We want to add a hollow joint actuator to the range: a finned cylinder with motor, reduction, output bearing, angle sensing and drive electronics in one case. The customers build small arms, humanoids and quadrupeds, and they're tired of packaging those pieces themselves. Plan on 2,000 a year. It's a middle-priced product: better than a hobby servo, well below the precision robot drives.

It has to give 12 Nm at 150 rpm in spells (that holds 4.9 kg on a 250 mm arm), 36 Nm for short peaks, and 9.5 Nm at 50 rpm all day when bolted to an aluminium limb. Supply is 48 V, 274 W at most, with CAN at 1 Mbit/s. Keep it within 70 mm across, 70 mm long and 500 g. Play at the output stays under 20 arcmin, and it must know its output angle at power-up without homing. A 3.5 mm wire bundle has to run straight through the middle. When a robot falls, the output face may see 1,890 N, along the axis or sideways. Use is indoors and dry with some dust; no sealing grade, no holding brake.

The fixed face takes six M4 on a 50 mm circle, plus three 4 mm dowels on the same circle, 15 degrees from a screw. The output takes six M3 on 27 mm with three 4 mm dowels midway between screws, and must stand at least 4 mm proud so the customer's link clears. Plugs go at the other end: one XT30, two 2-pole JST GH. We're a precision turning and milling shop. There's money for one press tool and none for casting or moulding dies, and nobody on the bench has time to match pieces by hand. Customers should be able to regrease it without taking the motor apart.

---

**What the joint has to carry**

At 12 Nm and 150 rpm the output gives 12 × 15.7 = 188 W, so the 274 W supply allows 86 W of losses. The peak of 36 Nm sizes the teeth, pins and dowels. The fall load sizes the output bearing, because a side load at the face also tilts it. The wire bundle puts a hole through every piece on the axis, so each shaft and sensor has to work around it.

**Why 36:1, in two equal stages**

A single planetary stage of 6:1 would ask about 6.3 Nm of the motor at peak, which a motor of this diameter can't give. A strain-wave gear would have less play, but 20 arcmin doesn't need it, and a bought set pushes the price toward the precision drives.

Two stages of 1 + 100/20 = 6 give 36:1. The motor then needs 12 / (36 × 0.9) = 0.37 Nm at 5,400 rpm, and 1.1 Nm at peak. Both stages have a sun of 20 teeth and three planets of 40, and they run in one ring gear of 100 teeth, module 0.4.

At peak the second sun carries 6 Nm, or 6 / 3 / 0.004 = 500 N a tooth. On a face 8.5 mm wide that is 147 MPa before the tooth-form factor and about 460 MPa after it, so suns and planets are case-hardened 16MnCr5. The first stage carries a sixth of that, and 3.6 mm of face is enough. A profile shift of +0.4 on the suns leaves a 1.0 mm wall between root and the 5.3 mm bore; unshifted it would be 0.85.

Each output planet loads its pin with 36 / 3 / 0.012 = 1,000 N, so it runs on a drawn-cup needle bearing, and its pin is held at both ends by the carrier and a bolted cage. The input planets put only 167 N on theirs; they run on small ball bearings on overhung pins.

**Holding the output in 5 mm of length**

Two 30 × 42 × 7 ball bearings would take 14 mm, use up nearly all the length allowed, and need their preload set at the bench. One crossed roller bearing, 30 × 41 × 5, takes tilt, thrust and side load together. A fine-threaded ring nut clamps each race and stops on nothing else, so the bearing's width tolerance needs no shims.

Its static rating is about 2.1 kN. Along the axis, 1,890 N counts as 0.44 × 1,890 = 0.83 kN. Sideways at the face, 10.5 mm ahead of the bearing's middle, it counts as 1,890 + 2 × 19,800 / 34.7 = 3.0 kN, which is too much. A larger outer ring would soon run into the mounting holes, which reach in to 46 mm across. This one falls short, so before release a crossed roller bearing of thicker section must take its place, rated above 3.0 kN plus whatever its width adds to the tilt. The common 30 × 55 × 10 would cut into the mounting holes, so a size that fits between them and the carrier has still to be found or made to order, and it will cost some of the 10.5 mm of length still free.

**An outer rotor**

With the stator outside, heat would pass straight into the fins. But in the housing's 54.8 mm bore, a stator with the same 9 mm of radial depth would put the air gap at 37 mm instead of 43. Torque goes with the square of that, so a quarter would be lost.

The stator is therefore inside: 43 mm across, 28 laminations, 24 slots, with 28 magnets turning round it. At 0.048 Nm/A, 12 Nm takes 7.7 A and 36 Nm takes 23 A of the 30 A limit. Back-EMF at 150 rpm is 0.048 × 565 / 1.5 = 18 V a phase, against 27.7 V from the bus. Copper loss at rated torque is 1.5 × 7.7² × 0.13 = 12 W and gear loss about 21 W, which leaves 53 W of the 86 for the iron and the bridge.

The stator is bonded on the hub of a rear end shield. Its three phase leads and two thermistor leads go straight back to the board and never pass the rotor.

**Knowing the angle around a hole**

A tube with a 4 mm bore lines the axis, shields the wires from the spinning suns and carries the output's angle back to the board. A two-pole magnet ring on it is read from the side. A 14-pole ring on the rotor gives the fine angle: seven periods × 36 = 252 a turn of the output. The output sensor has to pick the right one, within half of 360/252, or 0.71 degrees. I estimate 0.65 at worst with backlash included, so the margin is thin.

**Getting the heat out**

Eleven grooves, 1.5 mm deep, nearly double the housing's outside area, to about 0.012 m². At 9.5 Nm and 50 rpm, copper and gears lose about 13 W. In still air at 10 W/m²K that alone would mean over 100 K, so the limb has to take most of it through the front plate. The six MOSFETs press through a silicone pad on a rib in the rear cover.

**Making 2,000 a year**

Housing, front plate and cover are turned and milled from 6061 bar and anodised; the volume won't carry casting dies. The one press tool goes to the laminations, at 56,000 a year. Suns and planets are hobbed and hardened, and the planets' bearing seats are ground. The ring gear is broached in pre-hardened 42CrMo4 and never quenched, so it stays round. The first carrier floats axially between the output carrier and the rotor shaft, with a shim at each end, so no stack height is matched. Bearings, magnets, dowels, screws and connectors are bought.

**Assembly and regreasing**

The rotor goes in from behind, then the wave spring, then the stator on its shield, guided by a mandrel that keeps it off the magnets. The rotor's encoder hub follows. From the front come the ring gear, the first stage, and the output group already built in the front plate. Six M3 screws clamp plate, ring-gear collar and housing together, and two 3 mm dowels locate them. Then come the centre disc, the board, and the cover with the tube.

For regreasing, the six case screws free the whole output group, and the disc slips off the tube. The output encoder is then calibrated again.

**Check against the brief**

- Size: met, 60 mm across and 59.5 mm long, within 70 each way, flange and sockets included; the customer's plugs stand out further.
- Mass: met, 414 g of 500 by calculation, leaving 86 g for the parts still missing.
- 12 Nm at 150 rpm within 274 W: not fully shown. By calculation it takes 7.7 A of the rated 8.1 and, even at 170 rpm, 22 V a phase of 27; the iron and bridge losses, which have 53 W left, and how long a spell may last are to be worked out and tested.
- 36 Nm peak: by calculation the current is 23 A of 30, and the sun teeth see 460 MPa where case-hardened ones stand about 850; the whole gear train is to be tested.
- 9.5 Nm at 50 rpm all day: to be tested on a limb. The stator's heat takes a long path through the shield, so the winding's temperature has to be worked out first.
- Play: to be tested. The meshes give 0.03/12 rad plus a sixth of 0.04/12 rad, 10.5 arcmin; planet bearings bring the estimate to 17. Another 0.01 mm at the output pins adds 3, so the tolerances have to be added up.
- Angle at power-up: to be tested, for the thin margin above; the errors must first be summed part by part, and past 0.71 degrees the rotor's ring needs fewer poles.
- 1,890 N along the axis: met by calculation, 0.83 kN of the bearing's 2.1. An outward pull hangs on the inner ring nut and presses the plate on the limb; an inward push hangs on the outer ring nut and the six M4 screws, 315 N each.
- 1,890 N sideways at the face: missed. The bearing reaches its static rating at about 1.3 kN, and a harder fall may dent its raceways.
- Wire bundle: met, 4 mm clear throughout for a 3.5 mm bundle.
- Mounting faces and plugs: met; the flange stands 4.5 mm proud, 4 being asked, and the XT30's plug enters from the side at the rear.
- CAN at 1 Mbit/s: to be tested on the finished board; its controller has a CAN port, and its transceiver is rated for that speed.
- Tooling and bench work: met; the laminations take the one press tool, the thermal pad needs only a steel-rule die, and nothing is matched by hand.
- Regreasing: met, the motor stays closed, though the calibration routine has still to be written.
- Price: not costed; parts and machining have to be quoted before release.

Some more points stay open. Narrow gaps, not lip seals, are to keep dust out at the front, which a trial has yet to show, and at the rear it can reach the board round the sockets, so the board needs a varnish that isn't in the model yet. And without power the output can be turned by its load. A raised arm would then drop on anyone beneath, so before release the driver must be made to short the motor's three phases whenever it loses power or shuts off, on charge stored on the board, and let the arm sink slowly. The jolt this gives the gears at full speed has to be worked out, as has the surge of current against the 30 A limit, and the sinking tried right down to rest with a loaded arm and the plug pulled. Neither this nor the thicker output bearing is in the model yet: it still has the 30 × 41 × 5, and nothing in it shorts the phases when power is lost. The board's gate drivers, voltage converters, surge suppressors and bus capacitors aren't drawn either, so whether they fit on it is still to be shown. The cage is also thin, 0.7 mm between a planet's bay and a screw head's counterbore; its strength at 36 Nm must be worked out.

design.py (build123d, millimetres) builds the pieces and their assembly, and ends with product, the parts list, where each made piece names the folder of its shop programs. Its other words: bodies: what moves as one, the first standing still; joins: how the copies of a body hold; joints: a tree, each at 0 in the pose drawn; couples: gears, screws, belts and cables; cables: drawn only; order: each copy with the way it comes from, and how far; show: about six seconds of the product at work; stands: false if it is held, hung or bolted down; mounted: what a wall, door or bench holds; planet: wheels on a carrier; part_of: the larger machine; in_place: wound, tied or threaded where it sits; yearly: how many are made in a year; spec: the ratings, loads, sizes and flows of such a product; drives: what moves each axis; tools: tool points with their payload; tolerances: datums, sizes and fits that matter, by piece. Part 1 of 2:

FILE: design.py
"""Hollow-bore planetary joint actuator: 60 x 59.5 mm, 36:1, 48 V, 12 Nm rated, 36 Nm peak.

Every piece has its axis along z, which runs from the output toward the driver.
A name that ends in _Z is a station: the depth behind the fixed mounting face.
"""

import math

from build123d import *


# ---- Envelope, fits and threads
BODY_D, LENGTH, BORE_D = 60, 59.5, 4
ROLL = 7
SLIP = 0.04  # play of a pilot, off the shaft
PRESS = 0.02  # interference of a press fit, and play of a close or bonded one
K5 = 0.008  # a journal's oversize in a ball bearing
EDGE, LEAD = 0.2, 0.3  # broken edge, lead-in chamfer
PITCH = {1.6: 0.35, 2: 0.4, 3: 0.5, 4: 0.7}  # ISO metric coarse
CLEAR = {1.6: 1.8, 2: 2.2, 3: 3.4}
HEAD = {1.6: (3, 1.6), 2: (3.8, 2), 3: (5.5, 3)}  # ISO 4762: diameter, height
KEY = {1.6: 1.5, 2: 1.5, 3: 2.5}
DRILL_POINT, REAM_STOCK, REAM_RUNOUT = 140, 0.2, 0.6

# ---- Front plate: the fixed face
PLATE_T, PLATE_CHAMFER, RECESS_D = 11.5, 0.5, 39
FIXED_PCD = 50
MOUNT_M, MOUNT_DEPTH = 4, 7  # depth
LOCATOR_D, LOCATOR_ANGLE = 4, 75  # H7, for ISO 8734 pins
FIXED_LOCATOR_DEPTH, FLANGE_LOCATOR_DEPTH = 6, 5
CASE_M, CASE_SCREW_L, CASE_ANGLE = 3, 16, 30
POCKET_W, POCKET_DEPTH, POCKET_FLARE = 6.5, 3.5, 0.5
SPIGOT_D, SPIGOT_L = 55, 1.5
SEAM = 0.1  # the rims stay this far apart, so that the case screws clamp the ring gear's collar
DOWEL_D, DOWEL_L, DOWEL_PCD, DOWEL_ANGLE, DOWEL_Z = 3, 8, 49, 41, 10

# ---- Output flange and centre disc
FLANGE_D, FLANGE_Z, FLANGE_PCD = 35, -4.5, 27
LOAD_M, LOAD_ANGLE, LOAD_DEPTH = 3, 45, 6  # depth
DISC_D, DISC_GAP, DISC_T, DISC_PCD = 16, 0.1, 3.5, 12
DISC_M, DISC_SCREW_L, DISC_ANGLE, DISC_TAP = 1.6, 5, 15, 4
DISC_SINK_D, DISC_SINK = 3.2, 1.7
DISC_BOSS_D, DISC_END_Z = 8, 10.9
HOLLOW_D, HOLLOW_Z = 17.5, 5
TUBE_D, TUBE_Z, TUBE_WAY_D, TUBE_NOSE_D, TUBE_NOSE_L = 5, 4.7, 5.3, 4.6, 2.6
TUBE_KEY_W, TUBE_KEY_L, TUBE_KEY_R, TUBE_KEY_CORNER = 2, 1.7, 3.15, 0.8  # the tube's tongue and its keyway in the disc
CORD_D, GLAND_D, GLAND_L = 1, 6.6, 1.3  # the O-ring on the tube is squeezed by a fifth
TUBE_ROOM = 0.4  # the tube hangs in its rear bearing and stops on nothing in the disc
TUBE_KEYWAY_Z, TUBE_SEAT_Z, GLAND_Z = TUBE_Z - TUBE_ROOM, TUBE_Z + TUBE_KEY_L - TUBE_ROOM, DISC_END_Z - GLAND_L
END_Z = FLANGE_Z + LENGTH

MAIN_ID, MAIN_OD, MAIN_W, MAIN_Z = 30, 41, 5, 3.5
MAIN_PCD, MAIN_PARTING = 34.7, 0.35  # its rings part on the rollers' pitch circle; at the faces each stands back from it

# ---- Clamp rings M42 x 0.5 and M30 x 0.5: each is screwed against one race and stops on nothing else, whatever the bearing's width
CLAMP_T, CLAMP_PITCH, OUTER_CLAMP_M, INNER_CLAMP_M = 2.3, 0.5, 42, MAIN_ID
OUTER_CLAMP_ID, INNER_CLAMP_OD = 36.4, 36  # the 0.2 gap between them keeps the grease in and grit out of the gears
INNER_CLAMP_CHAMFER = 0.8  # ends that ring's face inside the pitch circle, clear of the outer race
RELIEF_W, OUTER_RELIEF_D, INNER_RELIEF_D = 1, 42.2, 29.3
SPANNER_HOLES, SPANNER_D, SPANNER_DEPTH, OUTER_SPANNER_PCD, INNER_SPANNER_PCD = 6, 1.2, 1.6, 38.9, 33
CLAMP_Z = MAIN_Z + MAIN_W
RELIEF_Z, CLAMP_END_Z = CLAMP_Z - RELIEF_W, CLAMP_Z + CLAMP_T
GEARS_Z = CLAMP_END_Z + 0.2

# ---- Two planetary stages of 1 + 100 / 20 = 6 each
MODULE, PRESSURE_ANGLE, SHIFT = 0.4, 20, 0.4  # the shift thickens the suns' teeth and the wall round their bore
SUN_TEETH, PLANET_TEETH, RING_TEETH, PLANETS = 20, 40, 100, 3
BACKLASH, OUT_PLANET_BACKLASH = 0.02, 0.01  # off each gear's teeth; the output planets are cut fuller, to keep the output's play under 18 arcmin
RING_ADDENDUM, TOOTH_CHAMFER = 0.8, 0.15
STAGE = 1 + RING_TEETH / SUN_TEETH
ORBIT = MODULE * (SUN_TEETH + PLANET_TEETH) / 2
SUN_TIP_D = MODULE * (SUN_TEETH + 2 + 2 * SHIFT)
PLANET_TIP_D = MODULE * (PLANET_TEETH + 2 - 2 * SHIFT)
PIN_D, PIN_L, PIN_Z = 4, 16, 5.9
WASHER_ID, WASHER_OD, WASHER_T, SHIM_ARM_W = 4.1, 10, 0.2, 6
END_PLAY, SUN_PLAY = 0.1, 0.2  # beside an output planet, and between the suns: the first stage floats by their sum, so nothing is matched
SIDE = WASHER_T + END_PLAY
GAP = 0.3  # between pieces that turn past each other
N6 = 0.01  # a planet's bore is ground this much under its bearing
OUT_PLANET_W, OUT_NEEDLE_D, OUT_NEEDLE_L = 8.5, 8, 8  # HK0408, whose drawn cup is the raceway
OUT_PLANET_Z = GEARS_Z + SIDE
CAGE_PLATE_Z, CAGE_PLATE_T = OUT_PLANET_Z + OUT_PLANET_W + SIDE, 2
CAGE_END_Z = CAGE_PLATE_Z + CAGE_PLATE_T
PIN_SEAT = 1.6  # the cage's pin holes are reamed this deep; the step behind keeps the pins out of the input carrier
CAGE_D, CAGE_BORE_D, CAGE_BAY_D = 34, 10.8, 17.1
CAGE_M, CAGE_SCREW_L, CAGE_PCD, CAGE_SINK_D, CAGE_SINK, CAGE_TAP = 3, 12, 25, 6, 4.5, 6.5
CAGE_ANGLE = LOCATOR_ANGLE - 60
SPIDER_Z, SPIDER_T, SPIDER_HUB_D, SPIDER_EYE_D, SPLINE_D = CAGE_END_Z + GAP, 2.5, 14, 9, 8.6
SPIDER_END_Z = SPIDER_Z + SPIDER_T
IN_PLANET_W, IN_LIP_D, IN_LIP_T = 3.6, 8.8, 0.5
IN_BALL_OD, IN_BALL_W, IN_BALL_SHOULDER_D = 10, 3, 5.6
PIN_COLLAR_D, PIN_COLLAR_Z = 5.4, SPIDER_END_Z + WASHER_T
IN_PLANET_Z = PIN_COLLAR_Z + SUN_PLAY
IN_BALL_Z = IN_PLANET_Z + IN_LIP_T
RING_D, RING_END_Z = 43, IN_PLANET_Z + IN_PLANET_W + SUN_PLAY
COLLAR_D, COLLAR_T, COLLAR_Z = 54.6, 1.5, PLATE_T + SPIGOT_L
SCALLOP_D, SCALLOP_PCD = 14, 58.4

# ---- Finned housing
BODY_END_Z = 45
GROOVES, GROOVE_Z, GROOVE_PITCH, GROOVE_W = 11, 14, 2.5, 1.2
GROOVE_DEPTH = 1.5
CAVITY_D, FRONT_LAND_Z, REAR_LAND_Z, MOUTH_D = 54.8, 20.5, 40.2, 49
PARTITION_Z, PARTITION_T = RING_END_Z + GAP, 1
BOSS_D, LIP_D, LIP_T = 15.4, 11.4, 0.8

# ---- Motor: 24 slots, 28 poles, outer rotor
BALL_ID, BALL_OD, BALL_W, BALL_SHOULDER_D = 7, 13, 4, 8.8  # MR137
FRONT_BALL_Z, REAR_BALL_Z = PARTITION_Z + LIP_T, 39.2
STATOR_D, STATOR_BORE_D, STACK_END_Z, SHEET_T, VARNISH, SHEETS = 43, 25, 44, 0.35, 0.01, 28
STACK_L = SHEETS * (SHEET_T + VARNISH) - VARNISH  # stacked to this length within half a sheet; the coil ends stand 0.7 off the rotor's web
STACK_Z = STACK_END_Z - STACK_L
SLOTS, TOOTH_W, SLOT_FLOOR_D, SLOT_ROOF_D, SLOT_MOUTH = 24, 2, 28.6, 41.4, 1.4
KEYWAY_D, KEYWAY_R = 3, 13.4
COIL_IN_R, COIL_OUT_R, COIL_HEAD, COIL_GAP = 14.5, 20.5, 1.6, 0.06
LINER, LINER_ID, LINER_OD = 0.15, 27.6, 42.6  # the core's epoxy coat
POLES, AIR_GAP, MAGNET_T, MAGNET_L, MAGNET_ARC, GLUE = 28, 0.3, 1.2, 10, 11.5, 0.02
MAGNET_Z = STACK_Z + (STACK_L - MAGNET_L) / 2
ROTOR_D, YOKE_ID = 48.4, STATOR_D + 2 * (AIR_GAP + MAGNET_T)
HUB_Z, HUB_WEB, HUB_LIP = PARTITION_Z + PARTITION_T + GAP, 0.9, 0.7
HUB_RIM_ID, HUB_CUP_ID, HUB_CUP_OD, HUB_BOSS_D, HUB_NOSE = 43.6, 16.2, 18.2, 11, 0.4
HUB_BORE_D = BALL_ID - 2 * PRESS  # reamed; the press fit holds the motor's peak torque at its loosest and hot
COMB_H, COMB_PLAY = 0.8, 0.15  # the teeth on the hub's rim that space the magnets, and a magnet's play between them in degrees
HUB_WINDOWS, HUB_WINDOW_D, HUB_WINDOW_PCD = 6, 10, 31
WAVE_ID, WAVE_OD, WAVE_T, WAVE_GAP, WAVE_FREE = 11, 12.8, 0.15, 0.6, 1
WAVE_Z = REAR_BALL_Z + BALL_W

# ---- Stator mount, hidden behind the body
SHIELD_D, SHIELD_Z, WEB_Z, SHIELD_END_Z = 57, STACK_END_Z, 46.2, 47.3
HUB_HOLLOW_D, STACK_SEAT_D, COIL_ROOM_D, ROTOR_ROOM, TARGET_ROOM_D, TARGET_ROOM_Z = 22.4, 27.2, 42.2, 0.5, 25.2, 44.9
SMALL_M = 2
SHIELD_PCD, SHIELD_ANGLE, SHIELD_SCREW_L, SHIELD_SEAT_Z, SMALL_SINK_D = 52.6, 45, 5, 45.2, 4.2
CLOCK_D, CLOCK_L, CLOCK_Z = 2, 6, 41
PAD_ID, PAD_CUT_W, PAD_CUT_ARC = 40.6, 8, 86

# ---- Terminals: hollow pins stand in PTFE bushes in the stator mount, and the board's sockets plug on to them one way only
PHASE_R, PHASE_ANGLES, SENSE_R, SENSE_PITCH, SENSE_ANGLE = 20.5, (120, 180, 240), 16.8, 2.8, 270
PHASE_PIN_D, PHASE_LEAD_D, PHASE_BUSH_D, PHASE_SOCKET_D, PHASE_PIN_L = 2, 1.1, 3.6, 2.7, 6.4
SENSE_PIN_D, SENSE_LEAD_D, SENSE_BUSH_D, SENSE_SOCKET_D, SENSE_PIN_L = 1, 0.4, 2.2, 1.5, 5.4
BRIM, BRIM_T, BUSH_PRESS, SOCKET_PLAY = 0.2, 0.5, 0.09, 0.1  # the flange of a bush or socket; their fits in mount and board
BEAD_T = 0.5

# ---- Encoders
# The output chip must tell the rotor ring's 252 periods apart, within 0.7 degrees: that ring is weak, lies far out, and the steel hub's rim screens it.
TARGET_HUB_Z, TARGET_Z, SHAFT_END_Z, SCREEN_Z, SCREEN_ID = 45.3, 45.9, 46.4, 47.2, 18.8
TARGET_ID, TARGET_OD, TARGET_T, PULLER_PCD = 21.4, 24.4, 1, 14
OUT_TARGET_D, OUT_TARGET_L, OUT_TARGET_Z = 8, 2, 50
SENSOR_W, SENSOR_T = 3, 0.9  # MA600, QFN 3 x 3
ROTOR_SENSOR_R, ROTOR_SENSOR_ANGLE = 12.4, 312  # over the ring's outer edge: 25 mT radial, 32 tangential; 1 from the other ring, or 4 electrical degrees
OUT_SENSOR_R, OUT_SENSOR_ANGLE = 5.8, 45  # beside the ring: 82 mT radial, 27 tangential; 0.15 from the other ring, or 0.3 degrees

# ---- Driver board
BOARD_D, BOARD_BORE_D, BOARD_T, BOARD_Z = 50.6, 5.8, 1, 48.6
BOARD_TOP_Z = BOARD_Z + BOARD_T
BOARD_PCD, BOARD_ANGLE, BOARD_SCREW_L, BOARD_NOTCH_D = 45.2, 30, 4, 6.8
FET_L, FET_W, FET_T, FET_R, FET_SIDE = 6, 5.15, 1, 15, 2.9  # TDSON-8
XT_X, XT_PITCH, XT_BACK, XT_FRONT, XT_W, XT_H = 11.7, 5, 4.1, 13.1, 9.9, 5.2  # Amass XT30PW-M
XT_LEG_D, XT_TAB_D, XT_TAB_X, XT_TAB_PITCH = 1.9, 1, 10, 11
GH_L, GH_W, GH_H, GH_AT = 5.75, 4.25, 4.05, ((5.4, 14.7), (12.7, 14.7))  # JST BM02B-GHS
MCU_W, MCU_T, MCU_AT = 7, 0.55, (9, -13)  # UFQFPN48
CAN_L, CAN_W, CAN_T, CAN_AT = 6, 4.9, 1.75, (9, 9.4)  # SOIC-8, over its leads

# ---- Rear cover, hidden behind the body
COVER_D, COVER_ID, LID_T, WINDOW_PLAY, WINDOW_R = 53, 51, 1, 0.4, 1.2
COVER_PCD, COVER_ANGLE, COVER_SCREW_L, COVER_SINK, LUG_D, LUG_BLEND = 46.6, 90, 8, 2.2, 6, 1.7
TAIL_OD, TAIL_W, TAIL_Z, TAIL_FLANGE_D, TAIL_FLANGE_T, TAIL_BOSS_D = 8, 2.5, 52.4, 9.2, 0.6, 10.4  # MF85
TAIL_BOSS_Z = TAIL_Z + TAIL_FLANGE_T  # it is bonded in up to its flange, so that the tube's magnet can't shift against its chip
SILL_Z = BOARD_TOP_Z - WINDOW_PLAY
SINK_R, SINK_W, SINK_ARC, PAD_T, PAD_SQUEEZE = 14.6, 5, 146, 1, 0.2
SINK_Z = BOARD_TOP_Z + FET_T + PAD_T - PAD_SQUEEZE

UP = (Align.CENTER, Align.CENTER, Align.MIN)


def polar(r, angle):
    return r * math.cos(math.radians(angle)), r * math.sin(math.radians(angle))


def circle_of(pcd, count, angle=0):
    return [polar(pcd / 2, angle + k * 360 / count) for k in range(count)]


def contour(origin, *steps):
    """A turned contour as (radius, z) from the piece's front face, the station origin.
    A step is (diameter, from station, to station, chamfer at its front, chamfer at its rear); a bore's chamfers are negative."""
    points = []
    for d, start, end, front, rear in steps:
        a, b = start - origin, end - origin
        points += [(d / 2 - front, a), (d / 2, a + abs(front))] if front else [(d / 2, a)]
        points += [(d / 2, b - abs(rear)), (d / 2 - rear, b)] if rear else [(d / 2, b)]
    return [(round(r, 4), round(z, 4)) for r, z in points]


def section(outside, inside=None):
    """The half section between two contours, ready to revolve."""
    inside = inside or [(0, outside[0][1]), (0, outside[-1][1])]
    return Face(Wire.make_polygon([(r, 0, z) for r, z in outside + inside[::-1]]))


def ring_section(outer_d, inner_d, start, end):
    return section(contour(0, (outer_d, start, end, 0, 0)), contour(0, (inner_d, start, end, 0, 0)))


def blind_hole(d, depth, core, core_depth, mouth):
    """A countersunk hole along +z that ends in its pilot drill's point."""
    point = core / 2 / math.tan(math.radians(DRILL_POINT / 2))
    wall = [(d / 2 + mouth, 0), (d / 2, mouth), (d / 2, depth), (core / 2, depth), (core / 2, core_depth)]
    return Solid.revolve(section(wall, [(0, 0), (0, core_depth + point)]), 360, Axis.Z)


def tapped(m, depth):
    return blind_hole(m, depth, m - PITCH[m], depth + 2 * PITCH[m], 0.1)


def reamed(d, depth):
    return blind_hole(d, depth, round(d - REAM_STOCK, 1), depth + REAM_RUNOUT, 0.1)


def through_hole(d, depth, mouth=0.1):
    """A through hole along +z with a lead-in at z = 0."""
    return Solid.revolve(section(contour(0, (d, 0, depth, -mouth, 0))), 360, Axis.Z)


def from_front(z, places):
    return Locations(*[(x, y, z) for x, y in places])


def from_rear(z, places):
    return Locations(*[Location((x, y, z), (180, 0, 0)) for x, y in places])


def tooth(teeth, shift, thinning, root_r, tip_r):
    """One involute flank from root to tip as (radius, half the tooth's angle)."""
    alpha = math.radians(PRESSURE_ANGLE)
    base_r = MODULE * teeth / 2 * math.cos(alpha)
    half = (MODULE * (math.pi / 2 + 2 * shift * math.tan(alpha)) - thinning) / (MODULE * teeth) + math.tan(alpha) - alpha
    start = max(root_r, base_r)
    radii = [root_r] * (root_r < base_r) + [start, start + 0.4 * (tip_r - start), tip_r]
    rolls = [math.acos(min(1, base_r / r)) for r in radii]
    return [(r, math.degrees(half - math.tan(a) + a)) for r, a in zip(radii, rolls)]


def gear_face(teeth, flank):
    """A spur gear's outline with a tooth on +x."""
    edges, step = [], 360 / teeth
    for k in range(teeth):
        rise = [polar(r, k * step - a) for r, a in flank]
        fall = [polar(r, k * step + a) for r, a in flank[::-1]]
        edges += [Edge.make_line(*rise[:2])] * (len(flank) > 3) + [Edge.make_three_point_arc(*rise[-3:])]
        edges += [Edge.make_three_point_arc(rise[-1], polar(flank[-1][0], k * step), fall[0]), Edge.make_three_point_arc(*fall[:3])]
        edges += [Edge.make_line(*fall[-2:])] * (len(flank) > 3)
        edges += [Edge.make_three_point_arc(fall[-1], polar(flank[0][0], (k + 0.5) * step), polar(flank[0][0], (k + 1) * step - flank[0][1]))]
    return Face(Wire(edges))


SUN_ROOT_R = MODULE * (SUN_TEETH / 2 + SHIFT - 1.25)
SUN_FLANK = tooth(SUN_TEETH, SHIFT, BACKLASH, SUN_ROOT_R, SUN_TIP_D / 2 + 0.05)
SPLINE_FLANK = tooth(SUN_TEETH, SHIFT, BACKLASH, SUN_ROOT_R + 0.05, (SPLINE_D - 2 * PRESS) / 2)
PLANET_ROOT_R = MODULE * (PLANET_TEETH / 2 - SHIFT - 1.25)
IN_PLANET_FLANK = tooth(PLANET_TEETH, -SHIFT, BACKLASH, PLANET_ROOT_R, PLANET_TIP_D / 2 + 0.05)
OUT_PLANET_FLANK = tooth(PLANET_TEETH, -SHIFT, OUT_PLANET_BACKLASH, PLANET_ROOT_R, PLANET_TIP_D / 2 + 0.05)
RING_FLANK = tooth(RING_TEETH, -SHIFT, -BACKLASH, MODULE * (RING_TEETH / 2 - SHIFT - RING_ADDENDUM), MODULE * (RING_TEETH / 2 - SHIFT + 1.25))

MOUNT_AT = circle_of(FIXED_PCD, 6)
CASE_AT = circle_of(FIXED_PCD, 6, CASE_ANGLE)
FIXED_LOCATOR_AT = circle_of(FIXED_PCD, 3, LOCATOR_ANGLE)
DOWEL_AT = circle_of(DOWEL_PCD, 2, DOWEL_ANGLE)
LOAD_AT = circle_of(FLANGE_PCD, 6, LOAD_ANGLE)
FLANGE_LOCATOR_AT = circle_of(FLANGE_PCD, 3, LOCATOR_ANGLE)
DISC_AT = circle_of(DISC_PCD, 6, DISC_ANGLE)
OUT_PIN_AT = circle_of(2 * ORBIT, PLANETS, LOCATOR_ANGLE)
SPIDER_PIN_AT = circle_of(2 * ORBIT, PLANETS)
CAGE_AT = circle_of(CAGE_PCD, PLANETS, CAGE_ANGLE)
SCALLOP_AT = circle_of(SCALLOP_PCD, 6)
WINDOW_AT = circle_of(HUB_WINDOW_PCD, HUB_WINDOWS)
SHIELD_AT = circle_of(SHIELD_PCD, 4, SHIELD_ANGLE)
CLOCK_AT = circle_of(SHIELD_PCD, 1, 180)
BOARD_AT = circle_of(BOARD_PCD, 3, BOARD_ANGLE)
COVER_AT = circle_of(COVER_PCD, 3, COVER_ANGLE)
PHASE_AT = [polar(PHASE_R, a) for a in PHASE_ANGLES]
SENSE_AT = [polar(SENSE_R + side * SENSE_PITCH / 2, SENSE_ANGLE) for side in (-1, 1)]
PULLER_AT = circle_of(PULLER_PCD, 3)
OUTER_SPANNER_AT = circle_of(OUTER_SPANNER_PCD, SPANNER_HOLES)
INNER_SPANNER_AT = circle_of(INNER_SPANNER_PCD, SPANNER_HOLES)
XT_LEG_AT = [(XT_X, side * XT_PITCH / 2) for side in (-1, 1)]
XT_TAB_AT = [(XT_X + XT_TAB_X, side * XT_TAB_PITCH / 2) for side in (-1, 1)]


# ================================================================ Case

PLATE_OUT = contour(0, (BODY_D, 0, PLATE_T - SEAM, PLATE_CHAMFER, EDGE), (SPIGOT_D - SLIP, PLATE_T - SEAM, COLLAR_Z, 0, LEAD))
PLATE_IN = contour(0, (RECESS_D, 0, MAIN_Z, -LEAD, 0), (MAIN_OD, MAIN_Z, RELIEF_Z, 0, -EDGE), (OUTER_CLAMP_M, RELIEF_Z, CLAMP_END_Z, 0, -EDGE), (RING_D, CLAMP_END_Z, COLLAR_Z, 0, -LEAD))


def rim_pocket(centre_r, width, rim_r, flare=0):
    """A screw's pocket on +x, open to the rim; flare breaks its mouth's corners."""
    half, past = width / 2, 2
    mouth = math.sqrt(rim_r**2 - half**2) - flare
    spread = half + (flare + past) * bool(flare)
    side = [(centre_r, half), *[(mouth, half)] * bool(flare), (mouth + flare + past, spread)]
    with BuildSketch() as pocket:
        with BuildLine():
            Polyline(*side, *[(x, -y) for x, y in side[::-1]])
            ThreePointArc((centre_r, -half), (centre_r - half, 0), (centre_r, half))
        make_face()
    return pocket.face()


def make_front_plate():
    pocket = rim_pocket(FIXED_PCD / 2, POCKET_W, BODY_D / 2, POCKET_FLARE)
    with BuildPart() as plate:
        revolve(section(PLATE_OUT, PLATE_IN), Axis.Z)
        revolve(ring_section(OUTER_RELIEF_D, MAIN_OD, RELIEF_Z, CLAMP_Z), Axis.Z, mode=Mode.SUBTRACT)
        with BuildSketch():
            with PolarLocations(0, len(CASE_AT), CASE_ANGLE):
                add(pocket)
        extrude(amount=POCKET_DEPTH, mode=Mode.SUBTRACT)
        with Locations(*CASE_AT):
            Hole(CLEAR[CASE_M] / 2)
        with Locations(*MOUNT_AT):
            add(tapped(MOUNT_M, MOUNT_DEPTH), mode=Mode.SUBTRACT)
        with Locations(*FIXED_LOCATOR_AT):
            add(reamed(LOCATOR_D, FIXED_LOCATOR_DEPTH), mode=Mode.SUBTRACT)
        with from_rear(COLLAR_Z, DOWEL_AT):
            add(reamed(DOWEL_D + PRESS, COLLAR_Z - DOWEL_Z + LEAD), mode=Mode.SUBTRACT)
    return plate.part


LAND_Z = COLLAR_Z + COLLAR_T
MOTOR_Z = PARTITION_Z + PARTITION_T
BOSS_END_Z = FRONT_BALL_Z + BALL_W
HOUSING_OUT = contour(PLATE_T, (BODY_D, PLATE_T, BODY_END_Z, EDGE, LEAD))
HOUSING_GEAR_SIDE = contour(PLATE_T, (SPIGOT_D, PLATE_T, LAND_Z, -LEAD, 0), (RING_D, LAND_Z, PARTITION_Z, -LEAD, 0), (LIP_D, PARTITION_Z, FRONT_BALL_Z, 0, 0))
HOUSING_MOTOR_SIDE = contour(PLATE_T, (BALL_OD + PRESS, FRONT_BALL_Z, BOSS_END_Z, 0, -LEAD), (MOUTH_D, BOSS_END_Z, SHIELD_Z, 0, -LEAD), (SHIELD_D, SHIELD_Z, BODY_END_Z, 0, -LEAD))
GROOVE_AT = [GROOVE_Z - PLATE_T + k * GROOVE_PITCH for k in range(GROOVES)]


def make_housing():
    with BuildPart() as housing:
        revolve(section(HOUSING_OUT, HOUSING_GEAR_SIDE + HOUSING_MOTOR_SIDE), Axis.Z)
        # cooling fins
        with BuildSketch(Plane.XZ):
            with Locations(*[(BODY_D / 2, z) for z in GROOVE_AT]):
                Rectangle(2 * GROOVE_DEPTH, GROOVE_W)
        revolve(axis=Axis.Z, mode=Mode.SUBTRACT)
        # gear room and motor room, each hollowed behind the land that takes the screws
        revolve(ring_section(CAVITY_D, LIP_D, FRONT_LAND_Z - PLATE_T, PARTITION_Z - PLATE_T), Axis.Z, mode=Mode.SUBTRACT)
        revolve(ring_section(CAVITY_D, BOSS_D, MOTOR_Z - PLATE_T, REAR_LAND_Z - PLATE_T), Axis.Z, mode=Mode.SUBTRACT)
        with from_front(LAND_Z - PLATE_T, CASE_AT):
            add(through_hole(CASE_M, FRONT_LAND_Z - LAND_Z), mode=Mode.SUBTRACT)
        with from_front(LAND_Z - PLATE_T, DOWEL_AT):
            add(through_hole(DOWEL_D - PRESS, FRONT_LAND_Z - LAND_Z), mode=Mode.SUBTRACT)
        with from_rear(SHIELD_Z - PLATE_T, SHIELD_AT):
            add(through_hole(SMALL_M, SHIELD_Z - REAR_LAND_Z), mode=Mode.SUBTRACT)
        with from_rear(SHIELD_Z - PLATE_T, CLOCK_AT):
            add(through_hole(CLOCK_D + PRESS, SHIELD_Z - REAR_LAND_Z), mode=Mode.SUBTRACT)
    return housing.part


RING_OUT = contour(GEARS_Z, (RING_D - SLIP / 2, GEARS_Z, COLLAR_Z, LEAD, 0), (COLLAR_D, COLLAR_Z, LAND_Z, EDGE, EDGE), (RING_D - SLIP / 2, LAND_Z, RING_END_Z, 0, LEAD))
RING_DOWEL_D = DOWEL_D + 0.03


def make_ring_gear():
    """Cut to size from pre-hardened steel and never quenched, so it stays round. The case screws pass through open notches."""
    notch = rim_pocket(FIXED_PCD / 2, CLEAR[CASE_M], COLLAR_D / 2)
    with BuildPart() as ring:
        revolve(section(RING_OUT), Axis.Z)
        extrude(gear_face(RING_TEETH, RING_FLANK), RING_END_Z - GEARS_Z, dir=(0, 0, 1), mode=Mode.SUBTRACT)
        with Locations(*SCALLOP_AT):
            Hole(SCALLOP_D / 2)
        with BuildSketch():
            with PolarLocations(0, len(CASE_AT), CASE_ANGLE):
                add(notch)
        extrude(amount=LAND_Z - GEARS_Z, mode=Mode.SUBTRACT)
        with Locations(*DOWEL_AT):
            Hole(RING_DOWEL_D / 2)
    return ring.part


def flat_ring(outer_d, inner_d, thickness):
    with BuildPart() as ring:
        with BuildSketch():
            Circle(outer_d / 2)
            Circle(inner_d / 2, mode=Mode.SUBTRACT)
        extrude(amount=thickness)
    return ring.part


OUTER_CLAMP_OUT = contour(0, (OUTER_CLAMP_M, 0, CLAMP_T, LEAD, LEAD))
OUTER_CLAMP_IN = contour(0, (OUTER_CLAMP_ID, 0, CLAMP_T, -EDGE, 0))
INNER_CLAMP_OUT = contour(0, (INNER_CLAMP_OD, 0, CLAMP_T, INNER_CLAMP_CHAMFER, EDGE))
INNER_CLAMP_IN = contour(0, (INNER_CLAMP_M, 0, CLAMP_T, -0.1, -0.1))


def clamp_ring(outside, inside, spanner_holes):
    """A ring nut with holes for a pin spanner."""
    with BuildPart() as ring:
        revolve(section(outside, inside), Axis.Z)
        with from_front(CLAMP_T, spanner_holes):
            Hole(SPANNER_D / 2, SPANNER_DEPTH)
    return ring.part


def make_outer_clamp_ring():
    return clamp_ring(OUTER_CLAMP_OUT, OUTER_CLAMP_IN, OUTER_SPANNER_AT)


def make_inner_clamp_ring():
    return clamp_ring(INNER_CLAMP_OUT, INNER_CLAMP_IN, INNER_SPANNER_AT)


# ================================================================ Output and gears

DISC_SEAT_Z = FLANGE_Z + DISC_T
CARRIER_OUT = contour(FLANGE_Z, (FLANGE_D, FLANGE_Z, MAIN_Z, LEAD, EDGE), (MAIN_ID, MAIN_Z, GEARS_Z, 0, LEAD))
CARRIER_IN = contour(FLANGE_Z, (DISC_D + 2 * DISC_GAP, FLANGE_Z, DISC_SEAT_Z, -0.1, 0), (DISC_BOSS_D, DISC_SEAT_Z, HOLLOW_Z, -LEAD, 0), (HOLLOW_D, HOLLOW_Z, GEARS_Z, 0, -EDGE))


def make_output_carrier():
    with BuildPart() as carrier:
        revolve(section(CARRIER_OUT, CARRIER_IN), Axis.Z)
        revolve(ring_section(FLANGE_D, INNER_RELIEF_D, RELIEF_Z - FLANGE_Z, CLAMP_Z - FLANGE_Z), Axis.Z, mode=Mode.SUBTRACT)
        with Locations(*LOAD_AT):
            add(tapped(LOAD_M, LOAD_DEPTH), mode=Mode.SUBTRACT)
        with Locations(*FLANGE_LOCATOR_AT):
            add(reamed(LOCATOR_D, FLANGE_LOCATOR_DEPTH), mode=Mode.SUBTRACT)
        with from_front(DISC_T, DISC_AT):
            add(tapped(DISC_M, DISC_TAP), mode=Mode.SUBTRACT)
        with from_rear(GEARS_Z - FLANGE_Z, OUT_PIN_AT):
            add(reamed(PIN_D - PRESS, GEARS_Z - PIN_Z), mode=Mode.SUBTRACT)
        with from_rear(GEARS_Z - FLANGE_Z, CAGE_AT):
            add(tapped(CAGE_M, CAGE_TAP), mode=Mode.SUBTRACT)
    return carrier.part


DISC_OUT = contour(FLANGE_Z, (DISC_D, FLANGE_Z, DISC_SEAT_Z, 0.1, LEAD), (DISC_BOSS_D - SLIP, DISC_SEAT_Z, DISC_END_Z, 0, EDGE))
DISC_IN = contour(FLANGE_Z, (BORE_D, FLANGE_Z, TUBE_SEAT_Z, -EDGE, 0), (TUBE_D + SLIP, TUBE_SEAT_Z, GLAND_Z, 0, -EDGE), (GLAND_D, GLAND_Z, DISC_END_Z, 0, -EDGE))


def tube_keyway():
    with BuildSketch() as keyway:
        RectangleRounded(TUBE_KEY_R, TUBE_KEY_W, TUBE_KEY_CORNER, align=(Align.MIN, Align.CENTER))
    return keyway.face()


def make_centre_disc():
    """Its boss is a keyed socket for the tube, so the gearbox opens with the case screws alone."""
    with BuildPart() as disc:
        revolve(section(DISC_OUT, DISC_IN), Axis.Z)
        with BuildSketch(Plane.XY.offset(TUBE_KEYWAY_Z - FLANGE_Z)):
            add(tube_keyway())
        extrude(amount=DISC_END_Z - TUBE_KEYWAY_Z, mode=Mode.SUBTRACT)
        with Locations(*DISC_AT):
            Cylinder(DISC_SINK_D / 2, DISC_SINK, align=UP, mode=Mode.SUBTRACT)
            Hole(CLEAR[DISC_M] / 2)
    return disc.part


TUBE_OUT = [(TUBE_NOSE_D / 2, 0), *contour(TUBE_Z, (TUBE_D + K5, TUBE_Z + TUBE_NOSE_L, END_Z, 0, 0.15))]
TUBE_IN = contour(TUBE_Z, (BORE_D, TUBE_Z, END_Z, 0, -0.15))
TONGUE_W = TUBE_KEY_W - PRESS


def make_centre_tube():
    """Shields the user's wires from the suns and carries the output angle back to the board.
    One tongue clocks it in the disc, and the O-ring's grip leaves it no lost motion."""
    half = TONGUE_W / 2
    flank = [(half - EDGE, 0), (half, EDGE), (half, TUBE_KEY_L)]
    with BuildPart() as tube:
        revolve(section(TUBE_OUT, TUBE_IN), Axis.Z)
        with BuildSketch(Plane.YZ):
            Rectangle(2 * TUBE_D, TUBE_KEY_L, align=(Align.CENTER, Align.MIN))
            Polygon(*flank, *[(-y, z) for y, z in flank[::-1]], align=None, mode=Mode.SUBTRACT)
        extrude(amount=TUBE_D, mode=Mode.SUBTRACT)
        Box(TUBE_D, 2 * TUBE_D, TUBE_KEY_L, align=(Align.MAX, Align.CENTER, Align.MIN), mode=Mode.SUBTRACT)
    return tube.part


CAGE_OUT = contour(GEARS_Z, (CAGE_D, GEARS_Z, CAGE_END_Z, EDGE, LEAD))
CAGE_IN = contour(GEARS_Z, (CAGE_BORE_D, GEARS_Z, CAGE_END_Z, 0, -LEAD))


def make_carrier_cage():
    """The carrier's back plate with three posts."""
    with BuildPart() as cage:
        revolve(section(CAGE_OUT, CAGE_IN), Axis.Z)
        with Locations(*OUT_PIN_AT):
            Cylinder(CAGE_BAY_D / 2, CAGE_PLATE_Z - GEARS_Z, align=UP, mode=Mode.SUBTRACT)
        with from_front(CAGE_PLATE_Z - GEARS_Z, OUT_PIN_AT):
            add(reamed(PIN_D + PRESS, PIN_SEAT), mode=Mode.SUBTRACT)
        with from_front(CAGE_END_Z - GEARS_Z, CAGE_AT):
            CounterBoreHole(CLEAR[CAGE_M] / 2, CAGE_SINK_D / 2, CAGE_SINK)
    return cage.part


OUT_SEAT_D, IN_SEAT_D = OUT_NEEDLE_D - N6, IN_BALL_OD - N6
OUT_PLANET_OUT = contour(0, (PLANET_TIP_D, 0, OUT_PLANET_W, TOOTH_CHAMFER, TOOTH_CHAMFER))
OUT_PLANET_IN = contour(0, (OUT_SEAT_D, 0, OUT_PLANET_W, -LEAD, -LEAD))
IN_PLANET_OUT = contour(0, (PLANET_TIP_D, 0, IN_PLANET_W, TOOTH_CHAMFER, TOOTH_CHAMFER))
IN_PLANET_IN = contour(0, (IN_LIP_D, 0, IN_LIP_T, 0, 0), (IN_SEAT_D, IN_LIP_T, IN_PLANET_W, 0, -LEAD))
SUN_OUT = contour(OUT_PLANET_Z, (SUN_TIP_D, OUT_PLANET_Z, SPIDER_Z, TOOTH_CHAMFER, 0), (SPLINE_D, SPIDER_Z, SPIDER_END_Z, 0, EDGE))
SUN_IN = contour(OUT_PLANET_Z, (TUBE_WAY_D, OUT_PLANET_Z, SPIDER_END_Z, -EDGE, -EDGE))
SHAFT_OUT = contour(IN_PLANET_Z, (SUN_TIP_D, IN_PLANET_Z, FRONT_BALL_Z, TOOTH_CHAMFER, EDGE), (BALL_ID + K5, FRONT_BALL_Z, SHAFT_END_Z, 0, LEAD))
SHAFT_IN = contour(IN_PLANET_Z, (TUBE_WAY_D, IN_PLANET_Z, SHAFT_END_Z, -EDGE, -EDGE))


def hobbed(outside, inside, teeth, flank):
    with BuildPart() as gear:
        revolve(section(outside, inside), Axis.Z)
        extrude(gear_face(teeth, flank), outside[-1][1], dir=(0, 0, 1), mode=Mode.INTERSECT)
    return gear.part


def make_output_planet():
    return hobbed(OUT_PLANET_OUT, OUT_PLANET_IN, PLANET_TEETH, OUT_PLANET_FLANK)


def make_input_planet():
    return hobbed(IN_PLANET_OUT, IN_PLANET_IN, PLANET_TEETH, IN_PLANET_FLANK)


def make_output_sun():
    """Its rear end, with the tips turned down, is the spline for the input carrier. Root stress: 155 MPa rated, 460 at peak."""
    return hobbed(SUN_OUT, SUN_IN, SUN_TEETH, SUN_FLANK)


def make_rotor_shaft():
    """The first sun is cut on its front end; the journal lies under the root, so the hob runs out freely."""
    return hobbed(SHAFT_OUT, SHAFT_IN, SUN_TEETH, SUN_FLANK)


def spider_outline():
    with BuildSketch() as spider:
        Circle(SPIDER_HUB_D / 2)
        with PolarLocations(ORBIT / 2, PLANETS):
            SlotCenterToCenter(ORBIT, SPIDER_EYE_D)
        fillet(spider.vertices().filter_by(lambda v: math.hypot(v.X, v.Y) < SPIDER_HUB_D / 2 + 0.1), SPIDER_EYE_D / 3)
    return spider.face()


def make_input_carrier():
    with BuildPart() as carrier:
        extrude(spider_outline(), SPIDER_T, dir=(0, 0, 1))
        extrude(gear_face(SUN_TEETH, SPLINE_FLANK), SPIDER_T, dir=(0, 0, 1), mode=Mode.SUBTRACT)
        with from_rear(SPIDER_T, SPIDER_PIN_AT):
            add(through_hole(PIN_D - PRESS, SPIDER_T, EDGE), mode=Mode.SUBTRACT)
    return carrier.part


def make_sun_shim():
    """A thrust plate for the end of a sun. Its three eyes sit on the planet pins, so it is centred and captive."""
    with BuildPart() as shim:
        with BuildSketch():
            with PolarLocations(ORBIT / 2, PLANETS):
                Rectangle(ORBIT, SHIM_ARM_W)
            with Locations((0, 0), *SPIDER_PIN_AT):
                Circle(WASHER_OD / 2)
        extrude(amount=WASHER_T)
        Hole(TUBE_WAY_D / 2)
        with Locations(*SPIDER_PIN_AT):
            Hole(WASHER_ID / 2)
    return shim.part


PIN_END_D, PIN_END_L = PIN_D + K5 / 2, PIN_COLLAR_Z - SPIDER_Z
INPUT_PIN_OUT = contour(SPIDER_Z, (PIN_END_D, SPIDER_Z, PIN_COLLAR_Z, LEAD, 0), (PIN_COLLAR_D, PIN_COLLAR_Z, IN_BALL_Z, 0.1, 0.1), (PIN_END_D, IN_BALL_Z, IN_BALL_Z + PIN_END_L, 0, LEAD))


def make_input_pin():
    """Alike at both ends. Its collar stops on the shim and the carrier, and the planet's bearing stops on its collar."""
    with BuildPart() as pin:
        revolve(section(INPUT_PIN_OUT), Axis.Z)
    return pin.part


# ================================================================ Motor

YOKE_Z, YOKE_END_Z = HUB_Z + HUB_LIP, MAGNET_Z + MAGNET_L
HUB_FLOOR_Z, COMB_Z = BOSS_END_Z + HUB_NOSE, MAGNET_Z + COMB_H
HUB_OUT = contour(HUB_Z, (ROTOR_D, HUB_Z, YOKE_Z, EDGE, 0), (YOKE_ID - 1.5 * PRESS, YOKE_Z, COMB_Z, 0, LEAD), (HUB_CUP_OD, COMB_Z, HUB_FLOOR_Z + HUB_WEB, 0, LEAD),
                  (HUB_BOSS_D, HUB_FLOOR_Z + HUB_WEB, REAR_BALL_Z - HUB_NOSE, 0, EDGE), (BALL_SHOULDER_D, REAR_BALL_Z - HUB_NOSE, REAR_BALL_Z, 0, 0))
HUB_IN = contour(HUB_Z, (HUB_CUP_ID, HUB_Z, BOSS_END_Z, -EDGE, 0), (HUB_BORE_D, BOSS_END_Z, REAR_BALL_Z, -LEAD, 0))


def magnet_notch():
    """The corners of one magnet's place on the hub's rim, from +x on."""
    first, last, near, far = -COMB_PLAY / 2, MAGNET_ARC + COMB_PLAY / 2, HUB_RIM_ID / 2 - 3, ROTOR_D / 2 + 1
    return [polar(far, last), polar(near, last), polar(near, first), polar(far, first)]


def make_rotor_hub():
    with BuildPart() as hub:
        revolve(section(HUB_OUT, HUB_IN), Axis.Z)
        # room for the coil ends, and a relief that leaves a nose for the bearing's inner ring
        revolve(ring_section(HUB_RIM_ID, HUB_CUP_OD, HUB_WEB, COMB_Z - HUB_Z), Axis.Z, mode=Mode.SUBTRACT)
        revolve(ring_section(HUB_CUP_ID, BALL_SHOULDER_D, BOSS_END_Z - HUB_Z, HUB_FLOOR_Z - HUB_Z), Axis.Z, mode=Mode.SUBTRACT)
        with Locations(*WINDOW_AT):
            Hole(HUB_WINDOW_D / 2)
        with BuildSketch(Plane.XY.offset(MAGNET_Z - HUB_Z)):
            with PolarLocations(0, POLES):
                Polygon(*magnet_notch(), align=None)
        extrude(amount=COMB_H, mode=Mode.SUBTRACT)
    return hub.part


YOKE_OUT = contour(YOKE_Z, (ROTOR_D, YOKE_Z, YOKE_END_Z, 0.1, EDGE))
YOKE_IN = contour(YOKE_Z, (YOKE_ID, YOKE_Z, YOKE_END_Z, -LEAD, 0))


def make_rotor_yoke():
    with BuildPart() as yoke:
        revolve(section(YOKE_OUT, YOKE_IN), Axis.Z)
    return yoke.part


def slot_corners(coat=0):
    """One slot between two parallel teeth, about +x, from its floor out through its mouth; coat narrows it all round."""
    def on_flank(d):
        return polar(d / 2, 180 / SLOTS - math.degrees(math.asin((TOOTH_W + 2 * coat) / d)))

    mouth = SLOT_MOUTH / 2 - coat
    side = [on_flank(SLOT_FLOOR_D + 2 * coat), on_flank(SLOT_ROOF_D - 2 * coat), (SLOT_ROOF_D / 2 + 0.2 - coat, mouth), (STATOR_D / 2 + 0.5, mouth)]
    return [(x, -y) for x, y in side] + side[::-1]


TAB_D = KEYWAY_D - 0.1


def make_lamination():
    with BuildPart() as sheet:
        with BuildSketch():
            Circle(STATOR_D / 2)
            Circle(STATOR_BORE_D / 2, mode=Mode.SUBTRACT)
            with Locations((KEYWAY_R, 0)):
                Circle(TAB_D / 2)
            with PolarLocations(0, SLOTS, 180 / SLOTS):
                Polygon(*slot_corners(), align=None, mode=Mode.SUBTRACT)
        extrude(amount=SHEET_T)
    return sheet.part


def make_core_insulation():
    """Epoxy, fused on to the bonded stack's slots and ends before winding; bore, seat and pole faces are masked."""
    with BuildPart() as coat:
        for skin, past, mode in ((LINER, 0, Mode.ADD), (0, 0.1, Mode.SUBTRACT)):
            with BuildSketch(Plane.XY.offset(-skin)):
                Circle(LINER_OD / 2 + past)
                Circle(LINER_ID / 2 - past, mode=Mode.SUBTRACT)
                with PolarLocations(0, SLOTS, 180 / SLOTS):
                    Polygon(*slot_corners(skin), align=None, mode=Mode.SUBTRACT)
            extrude(amount=STACK_L + 2 * skin, mode=mode)
    return coat.part


LIP_Z = WAVE_Z + WAVE_GAP
MOUNT_OUT = contour(STACK_Z, (STATOR_BORE_D - 1.5 * SLIP, STACK_Z, SHIELD_Z, LEAD, 0), (SHIELD_D - SLIP, SHIELD_Z, SHIELD_END_Z, LEAD, LEAD), (COVER_ID - SLIP, SHIELD_END_Z, BOARD_Z, 0, LEAD))
MOUNT_IN = contour(STACK_Z, (HUB_HOLLOW_D, STACK_Z, REAR_BALL_Z, -EDGE, 0), (BALL_OD + PRESS, REAR_BALL_Z, LIP_Z, -LEAD, 0), (WAVE_ID, LIP_Z, TARGET_ROOM_Z, 0, 0),
                   (TARGET_ROOM_D, TARGET_ROOM_Z, SHIELD_END_Z, 0, -EDGE), (PAD_ID, SHIELD_END_Z, BOARD_Z, 0, 0))
PAD_CUT_R = (PAD_ID + COVER_ID) / 4


def make_stator_mount():
    """The motor's rear end shield: hub for the stator, seat for the rear bearing, three pads for the board."""
    pocket = rim_pocket(SHIELD_PCD / 2, SMALL_SINK_D, SHIELD_D / 2)
    with BuildPart() as mount:
        revolve(section(MOUNT_OUT, MOUNT_IN), Axis.Z)
        revolve(ring_section(MOUTH_D, STACK_SEAT_D, STACK_L, STACK_L + ROTOR_ROOM), Axis.Z, mode=Mode.SUBTRACT)
        revolve(ring_section(COIL_ROOM_D, STACK_SEAT_D, STACK_L, WEB_Z - STACK_Z), Axis.Z, mode=Mode.SUBTRACT)
        revolve(ring_section(HUB_HOLLOW_D, BOSS_D, REAR_BALL_Z - STACK_Z, WAVE_Z - STACK_Z), Axis.Z, mode=Mode.SUBTRACT)
        with Locations((KEYWAY_R, 0)):
            Cylinder(KEYWAY_D / 2, STACK_L, align=UP, mode=Mode.SUBTRACT)
        with BuildSketch(Plane.XY.offset(SHIELD_END_Z - STACK_Z)):
            with PolarLocations(0, len(BOARD_AT), COVER_ANGLE):
                add(arc_strip(PAD_CUT_R, PAD_CUT_W, PAD_CUT_ARC))
        extrude(amount=BOARD_Z - SHIELD_END_Z, mode=Mode.SUBTRACT)
        with BuildSketch(Plane.XY.offset(SHIELD_SEAT_Z - STACK_Z)):
            with PolarLocations(0, len(SHIELD_AT), SHIELD_ANGLE):
                add(pocket)
        extrude(amount=SHIELD_END_Z - SHIELD_SEAT_Z, mode=Mode.SUBTRACT)
        with Locations(*SHIELD_AT):
            Hole(CLEAR[SMALL_M] / 2)
        with Locations(*CLOCK_AT):
            Hole((CLOCK_D + PRESS) / 2)
        for d, places in ((PHASE_BUSH_D, PHASE_AT), (SENSE_BUSH_D, SENSE_AT)):
            with from_rear(SHIELD_END_Z - STACK_Z, places):
                add(through_hole(d, SHIELD_END_Z - SHIELD_Z), mode=Mode.SUBTRACT)
        with from_rear(BOARD_Z - STACK_Z, BOARD_AT):
            add(through_hole(SMALL_M, BOARD_Z - SHIELD_Z), mode=Mode.SUBTRACT)
        with from_rear(SHIELD_END_Z - STACK_Z, COVER_AT):
            add(through_hole(SMALL_M, SHIELD_END_Z - SHIELD_Z), mode=Mode.SUBTRACT)
    return mount.part


def arc_strip(radius, width, arc, about=0):
    """A curved strip with round ends, centred on the direction about."""
    a, b, half = about - arc / 2, about + arc / 2, width / 2
    tip = lambda angle, way: Vector(polar(radius, angle)) + Vector(polar(half, angle + 90 * way))
    arcs = [[polar(radius + half, t) for t in (a, about, b)], [polar(radius + half, b), tip(b, 1), polar(radius - half, b)],
            [polar(radius - half, t) for t in (b, about, a)], [polar(radius - half, a), tip(a, -1), polar(radius + half, a)]]
    return Face(Wire([Edge.make_three_point_arc(*points) for points in arcs]))


TARGET_BORE_D = BALL_ID - PRESS
TARGET_HUB_OUT = contour(WAVE_Z, (BALL_SHOULDER_D, WAVE_Z, TARGET_HUB_Z, 0.1, 0), (TARGET_OD, TARGET_HUB_Z, TARGET_Z, 0.1, 0), (TARGET_ID - SLIP, TARGET_Z, SCREEN_Z, 0, EDGE))
TARGET_HUB_IN = contour(WAVE_Z, (TARGET_BORE_D, WAVE_Z, SHAFT_END_Z, -LEAD, 0), (SCREEN_ID, SHAFT_END_Z, SCREEN_Z, 0, -0.1))


def make_encoder_hub():
    """Carries the rotor's magnet ring, screens the two encoders from each other and locks the rear bearing's inner ring.
    Three screws in its tapped holes jack it off the shaft."""
    with BuildPart() as hub:
        revolve(section(TARGET_HUB_OUT, TARGET_HUB_IN), Axis.Z)
        with from_rear(SHAFT_END_Z - WAVE_Z, PULLER_AT):
            add(through_hole(SMALL_M, SHAFT_END_Z - TARGET_HUB_Z), mode=Mode.SUBTRACT)
    return hub.part

# ================================================================ Driver and cover

def board_outline():
    with BuildSketch() as outline:
        Circle(BOARD_D / 2)
        with PolarLocations(COVER_PCD / 2 + BOARD_NOTCH_D / 2, len(COVER_AT), COVER_ANGLE):
            SlotCenterToCenter(BOARD_NOTCH_D, BOARD_NOTCH_D, mode=Mode.SUBTRACT)
        fillet(outline.vertices().filter_by(lambda v: abs(math.hypot(v.X, v.Y) - BOARD_D / 2) < 0.01 and abs(v.Y) > 1), LUG_BLEND - 0.4)
        Circle(BOARD_BORE_D / 2, mode=Mode.SUBTRACT)
    return outline.face()


def make_driver_board():
    with BuildPart() as board:
        extrude(board_outline(), BOARD_T, dir=(0, 0, 1))
        for d, places in ((CLEAR[SMALL_M], BOARD_AT), (PHASE_SOCKET_D + SOCKET_PLAY, PHASE_AT), (SENSE_SOCKET_D + SOCKET_PLAY, SENSE_AT), (XT_LEG_D, XT_LEG_AT), (XT_TAB_D, XT_TAB_AT)):
            with Locations(*places):
                Hole(d / 2)
    return board.part


def make_thermal_pad():
    with BuildPart() as pad:
        extrude(arc_strip(SINK_R, SINK_W, SINK_ARC, PHASE_ANGLES[1]), PAD_T, dir=(0, 0, 1))
    return pad.part


COVER_OUT = contour(SHIELD_END_Z, (COVER_D, SHIELD_END_Z, END_Z, EDGE, PLATE_CHAMFER))
XT_WINDOW = ((XT_X + XT_BACK - WINDOW_PLAY + XT_FRONT / 2, 0), XT_FRONT, XT_W + 2 * WINDOW_PLAY)
GH_WINDOWS = [(place, GH_L + WINDOW_PLAY, GH_W + 2 * WINDOW_PLAY) for place in GH_AT]


def cover_room():
    """The room under the lid: the pilot bore with three lugs for the screws."""
    with BuildSketch() as room:
        Circle(COVER_ID / 2)
        with PolarLocations(COVER_PCD / 2 + LUG_D / 2, len(COVER_AT), COVER_ANGLE):
            SlotCenterToCenter(LUG_D, LUG_D, mode=Mode.SUBTRACT)
        fillet(room.vertices().filter_by(lambda v: abs(math.hypot(v.X, v.Y) - COVER_ID / 2) < 0.01 and abs(v.Y) > 1), LUG_BLEND)
    return room.face()


def make_rear_cover():
    height, lid = END_Z - SHIELD_END_Z, END_Z - LID_T - SHIELD_END_Z
    with BuildPart() as cover:
        revolve(section(COVER_OUT), Axis.Z)
        extrude(cover_room(), lid, dir=(0, 0, 1), mode=Mode.SUBTRACT)
        # rib that takes the MOSFETs' heat, and boss for the tube's bearing
        with BuildSketch(Plane.XY.offset(lid)):
            add(arc_strip(SINK_R, SINK_W, SINK_ARC, PHASE_ANGLES[1]))
        extrude(amount=SINK_Z - SHIELD_END_Z - lid)
        with Locations((0, 0, TAIL_BOSS_Z - SHIELD_END_Z)):
            Cylinder(TAIL_BOSS_D / 2, END_Z - LID_T - TAIL_BOSS_Z, align=UP)
            add(through_hole(TAIL_OD + PRESS, END_Z - TAIL_BOSS_Z, LEAD), mode=Mode.SUBTRACT)
        with from_front(height, COVER_AT):
            CounterBoreHole(CLEAR[SMALL_M] / 2, SMALL_SINK_D / 2, COVER_SINK)
        # windows for the XT30 and the two JST GH sockets
        with BuildSketch(Plane.XY.offset(SILL_Z - SHIELD_END_Z)):
            for place, length, width in (XT_WINDOW, *GH_WINDOWS):
                with Locations(place):
                    RectangleRounded(length, width, WINDOW_R)
        extrude(amount=END_Z - SILL_Z, mode=Mode.SUBTRACT)
    return cover.part


# ================================================================ Bought parts

def make_screw(m, length):
    """ISO 4762, with its shank along -z."""
    head_d, head_h = HEAD[m]
    with BuildPart() as screw:
        revolve(section(contour(0, (m, -length, 0, 0.12 * m, 0), (head_d, 0, head_h, 0, 0.08 * m))), Axis.Z)
        with BuildSketch(Plane.XY.offset(head_h)):
            RegularPolygon(KEY[m] / 2, 6, major_radius=False)
        extrude(amount=-0.55 * head_h, mode=Mode.SUBTRACT)
    return screw.part


def make_dowel(d, length):
    with BuildPart() as dowel:
        revolve(section(contour(0, (d, 0, length, d / 10, d / 10))), Axis.Z)
    return dowel.part


def make_race(outer_d, inner_d, width, outer_chamfer=0, inner_chamfer=0):
    with BuildPart() as race:
        revolve(section(contour(0, (outer_d, 0, width, outer_chamfer, outer_chamfer)), contour(0, (inner_d, 0, width, -inner_chamfer, -inner_chamfer))), Axis.Z)
    return race.part


def make_flanged_race():
    outside = contour(0, (TAIL_FLANGE_D, 0, TAIL_FLANGE_T, 0, 0), (TAIL_OD, TAIL_FLANGE_T, TAIL_W, 0, 0.1))
    with BuildPart() as race:
        revolve(section(outside, contour(0, (TUBE_D + 1.3, 0, TAIL_W, 0, 0))), Axis.Z)
    return race.part


def make_o_ring():
    with BuildPart() as ring:
        Torus((TUBE_D + CORD_D) / 2, CORD_D / 2)
    return ring.part


def make_bush(d, pin_d):
    """A terminal's insulator, pressed into the stator mount's web up to its flange."""
    web = SHIELD_END_Z - WEB_Z
    outside = contour(0, (d + BUSH_PRESS, 0, web, EDGE, 0), (d + 2 * BRIM, web, web + BRIM_T, 0, 0))
    with BuildPart() as bush:
        revolve(section(outside, contour(0, (pin_d, 0, web + BRIM_T, 0, 0))), Axis.Z)
    return bush.part


def make_terminal_pin(d, lead_d, length):
    """Hollow: the lead runs through it and is soldered at its tip."""
    with BuildPart() as pin:
        revolve(section(contour(0, (d, 0, length, 0, d / 6)), contour(0, (lead_d, 0, length, -0.1, 0))), Axis.Z)
    return pin.part


def make_terminal_socket(d, pin_d, pin_l):
    """Soldered through the board, mouth down."""
    length = WEB_Z + pin_l + GAP - BOARD_Z
    outside = contour(0, (d, 0, BOARD_T, 0, 0), (d + 2 * BRIM, BOARD_T, BOARD_T + BRIM_T, 0, 0), (d, BOARD_T + BRIM_T, length, 0, 0))
    with BuildPart() as socket:
        revolve(section(outside, contour(0, (pin_d - SLIP, 0, length, -(d - pin_d) / 3, 0))), Axis.Z)
    return socket.part


def make_wave_spring():
    """Higher than its gap allows, so that it preloads the rotor's bearings."""
    height = WAVE_GAP + 0.2
    rise = height - WAVE_T
    with BuildPart() as spring:
        with BuildSketch(Plane.XZ):
            with BuildLine():
                ThreePointArc((-WAVE_OD / 2, 0), (0, rise), (WAVE_OD / 2, 0))
                Line((WAVE_OD / 2, 0), (WAVE_OD / 2, WAVE_T))
                ThreePointArc((WAVE_OD / 2, WAVE_T), (0, height), (-WAVE_OD / 2, WAVE_T))
                Line((-WAVE_OD / 2, WAVE_T), (-WAVE_OD / 2, 0))
            make_face()
        extrude(amount=WAVE_OD, both=True)
        revolve(ring_section(WAVE_OD - 0.02, WAVE_ID, -1, 1), Axis.Z, mode=Mode.INTERSECT)
    return spring.part


def make_magnet():
    with BuildPart() as magnet:
        revolve(ring_section(YOKE_ID - 2 * GLUE, YOKE_ID - 2 * MAGNET_T, 0, MAGNET_L), Axis.Z, MAGNET_ARC)
    return magnet.part


def make_winding():
    """24 coils of 10 turns, two wires in hand, in star and joined by their crossover wires: 0.048 Nm/A, 0.13 ohm a phase.
    Through gears of 90%, 12 Nm takes 7.7 A of the rated 8.1; at 170 rpm it needs 22 V a phase of the 27 that the bus gives."""
    with BuildPart() as coil:
        for r in (COIL_IN_R, COIL_OUT_R):
            width = 2 * r * math.tan(math.pi / SLOTS) - COIL_GAP
            with BuildSketch(Plane.YZ.offset(r)):
                with Locations((0, STACK_L / 2)):
                    RectangleRounded(width, STACK_L + 2 * COIL_HEAD, 1.2)
        loft()
        with Locations((0, 0, STACK_L / 2)):
            Box(STATOR_D, TOOTH_W + 2 * LINER, STACK_L + 2 * LINER, mode=Mode.SUBTRACT)
    with BuildPart() as winding:
        with PolarLocations(0, SLOTS):
            add(coil.part)
        revolve(ring_section(2 * COIL_IN_R + 1, 2 * COIL_IN_R - 1, STACK_L + 0.3, STACK_L + 1.1), Axis.Z)
    return winding.part


def make_block(length, width, height):
    with BuildPart() as block:
        Box(length, width, height, align=UP)
    return block.part


def make_thermistor():
    with BuildPart() as bead:
        Box(SENSE_PITCH + 0.8, 1.6, BEAD_T, align=UP)
        fillet(bead.edges().filter_by(Axis.Z), 0.3)
    return bead.part
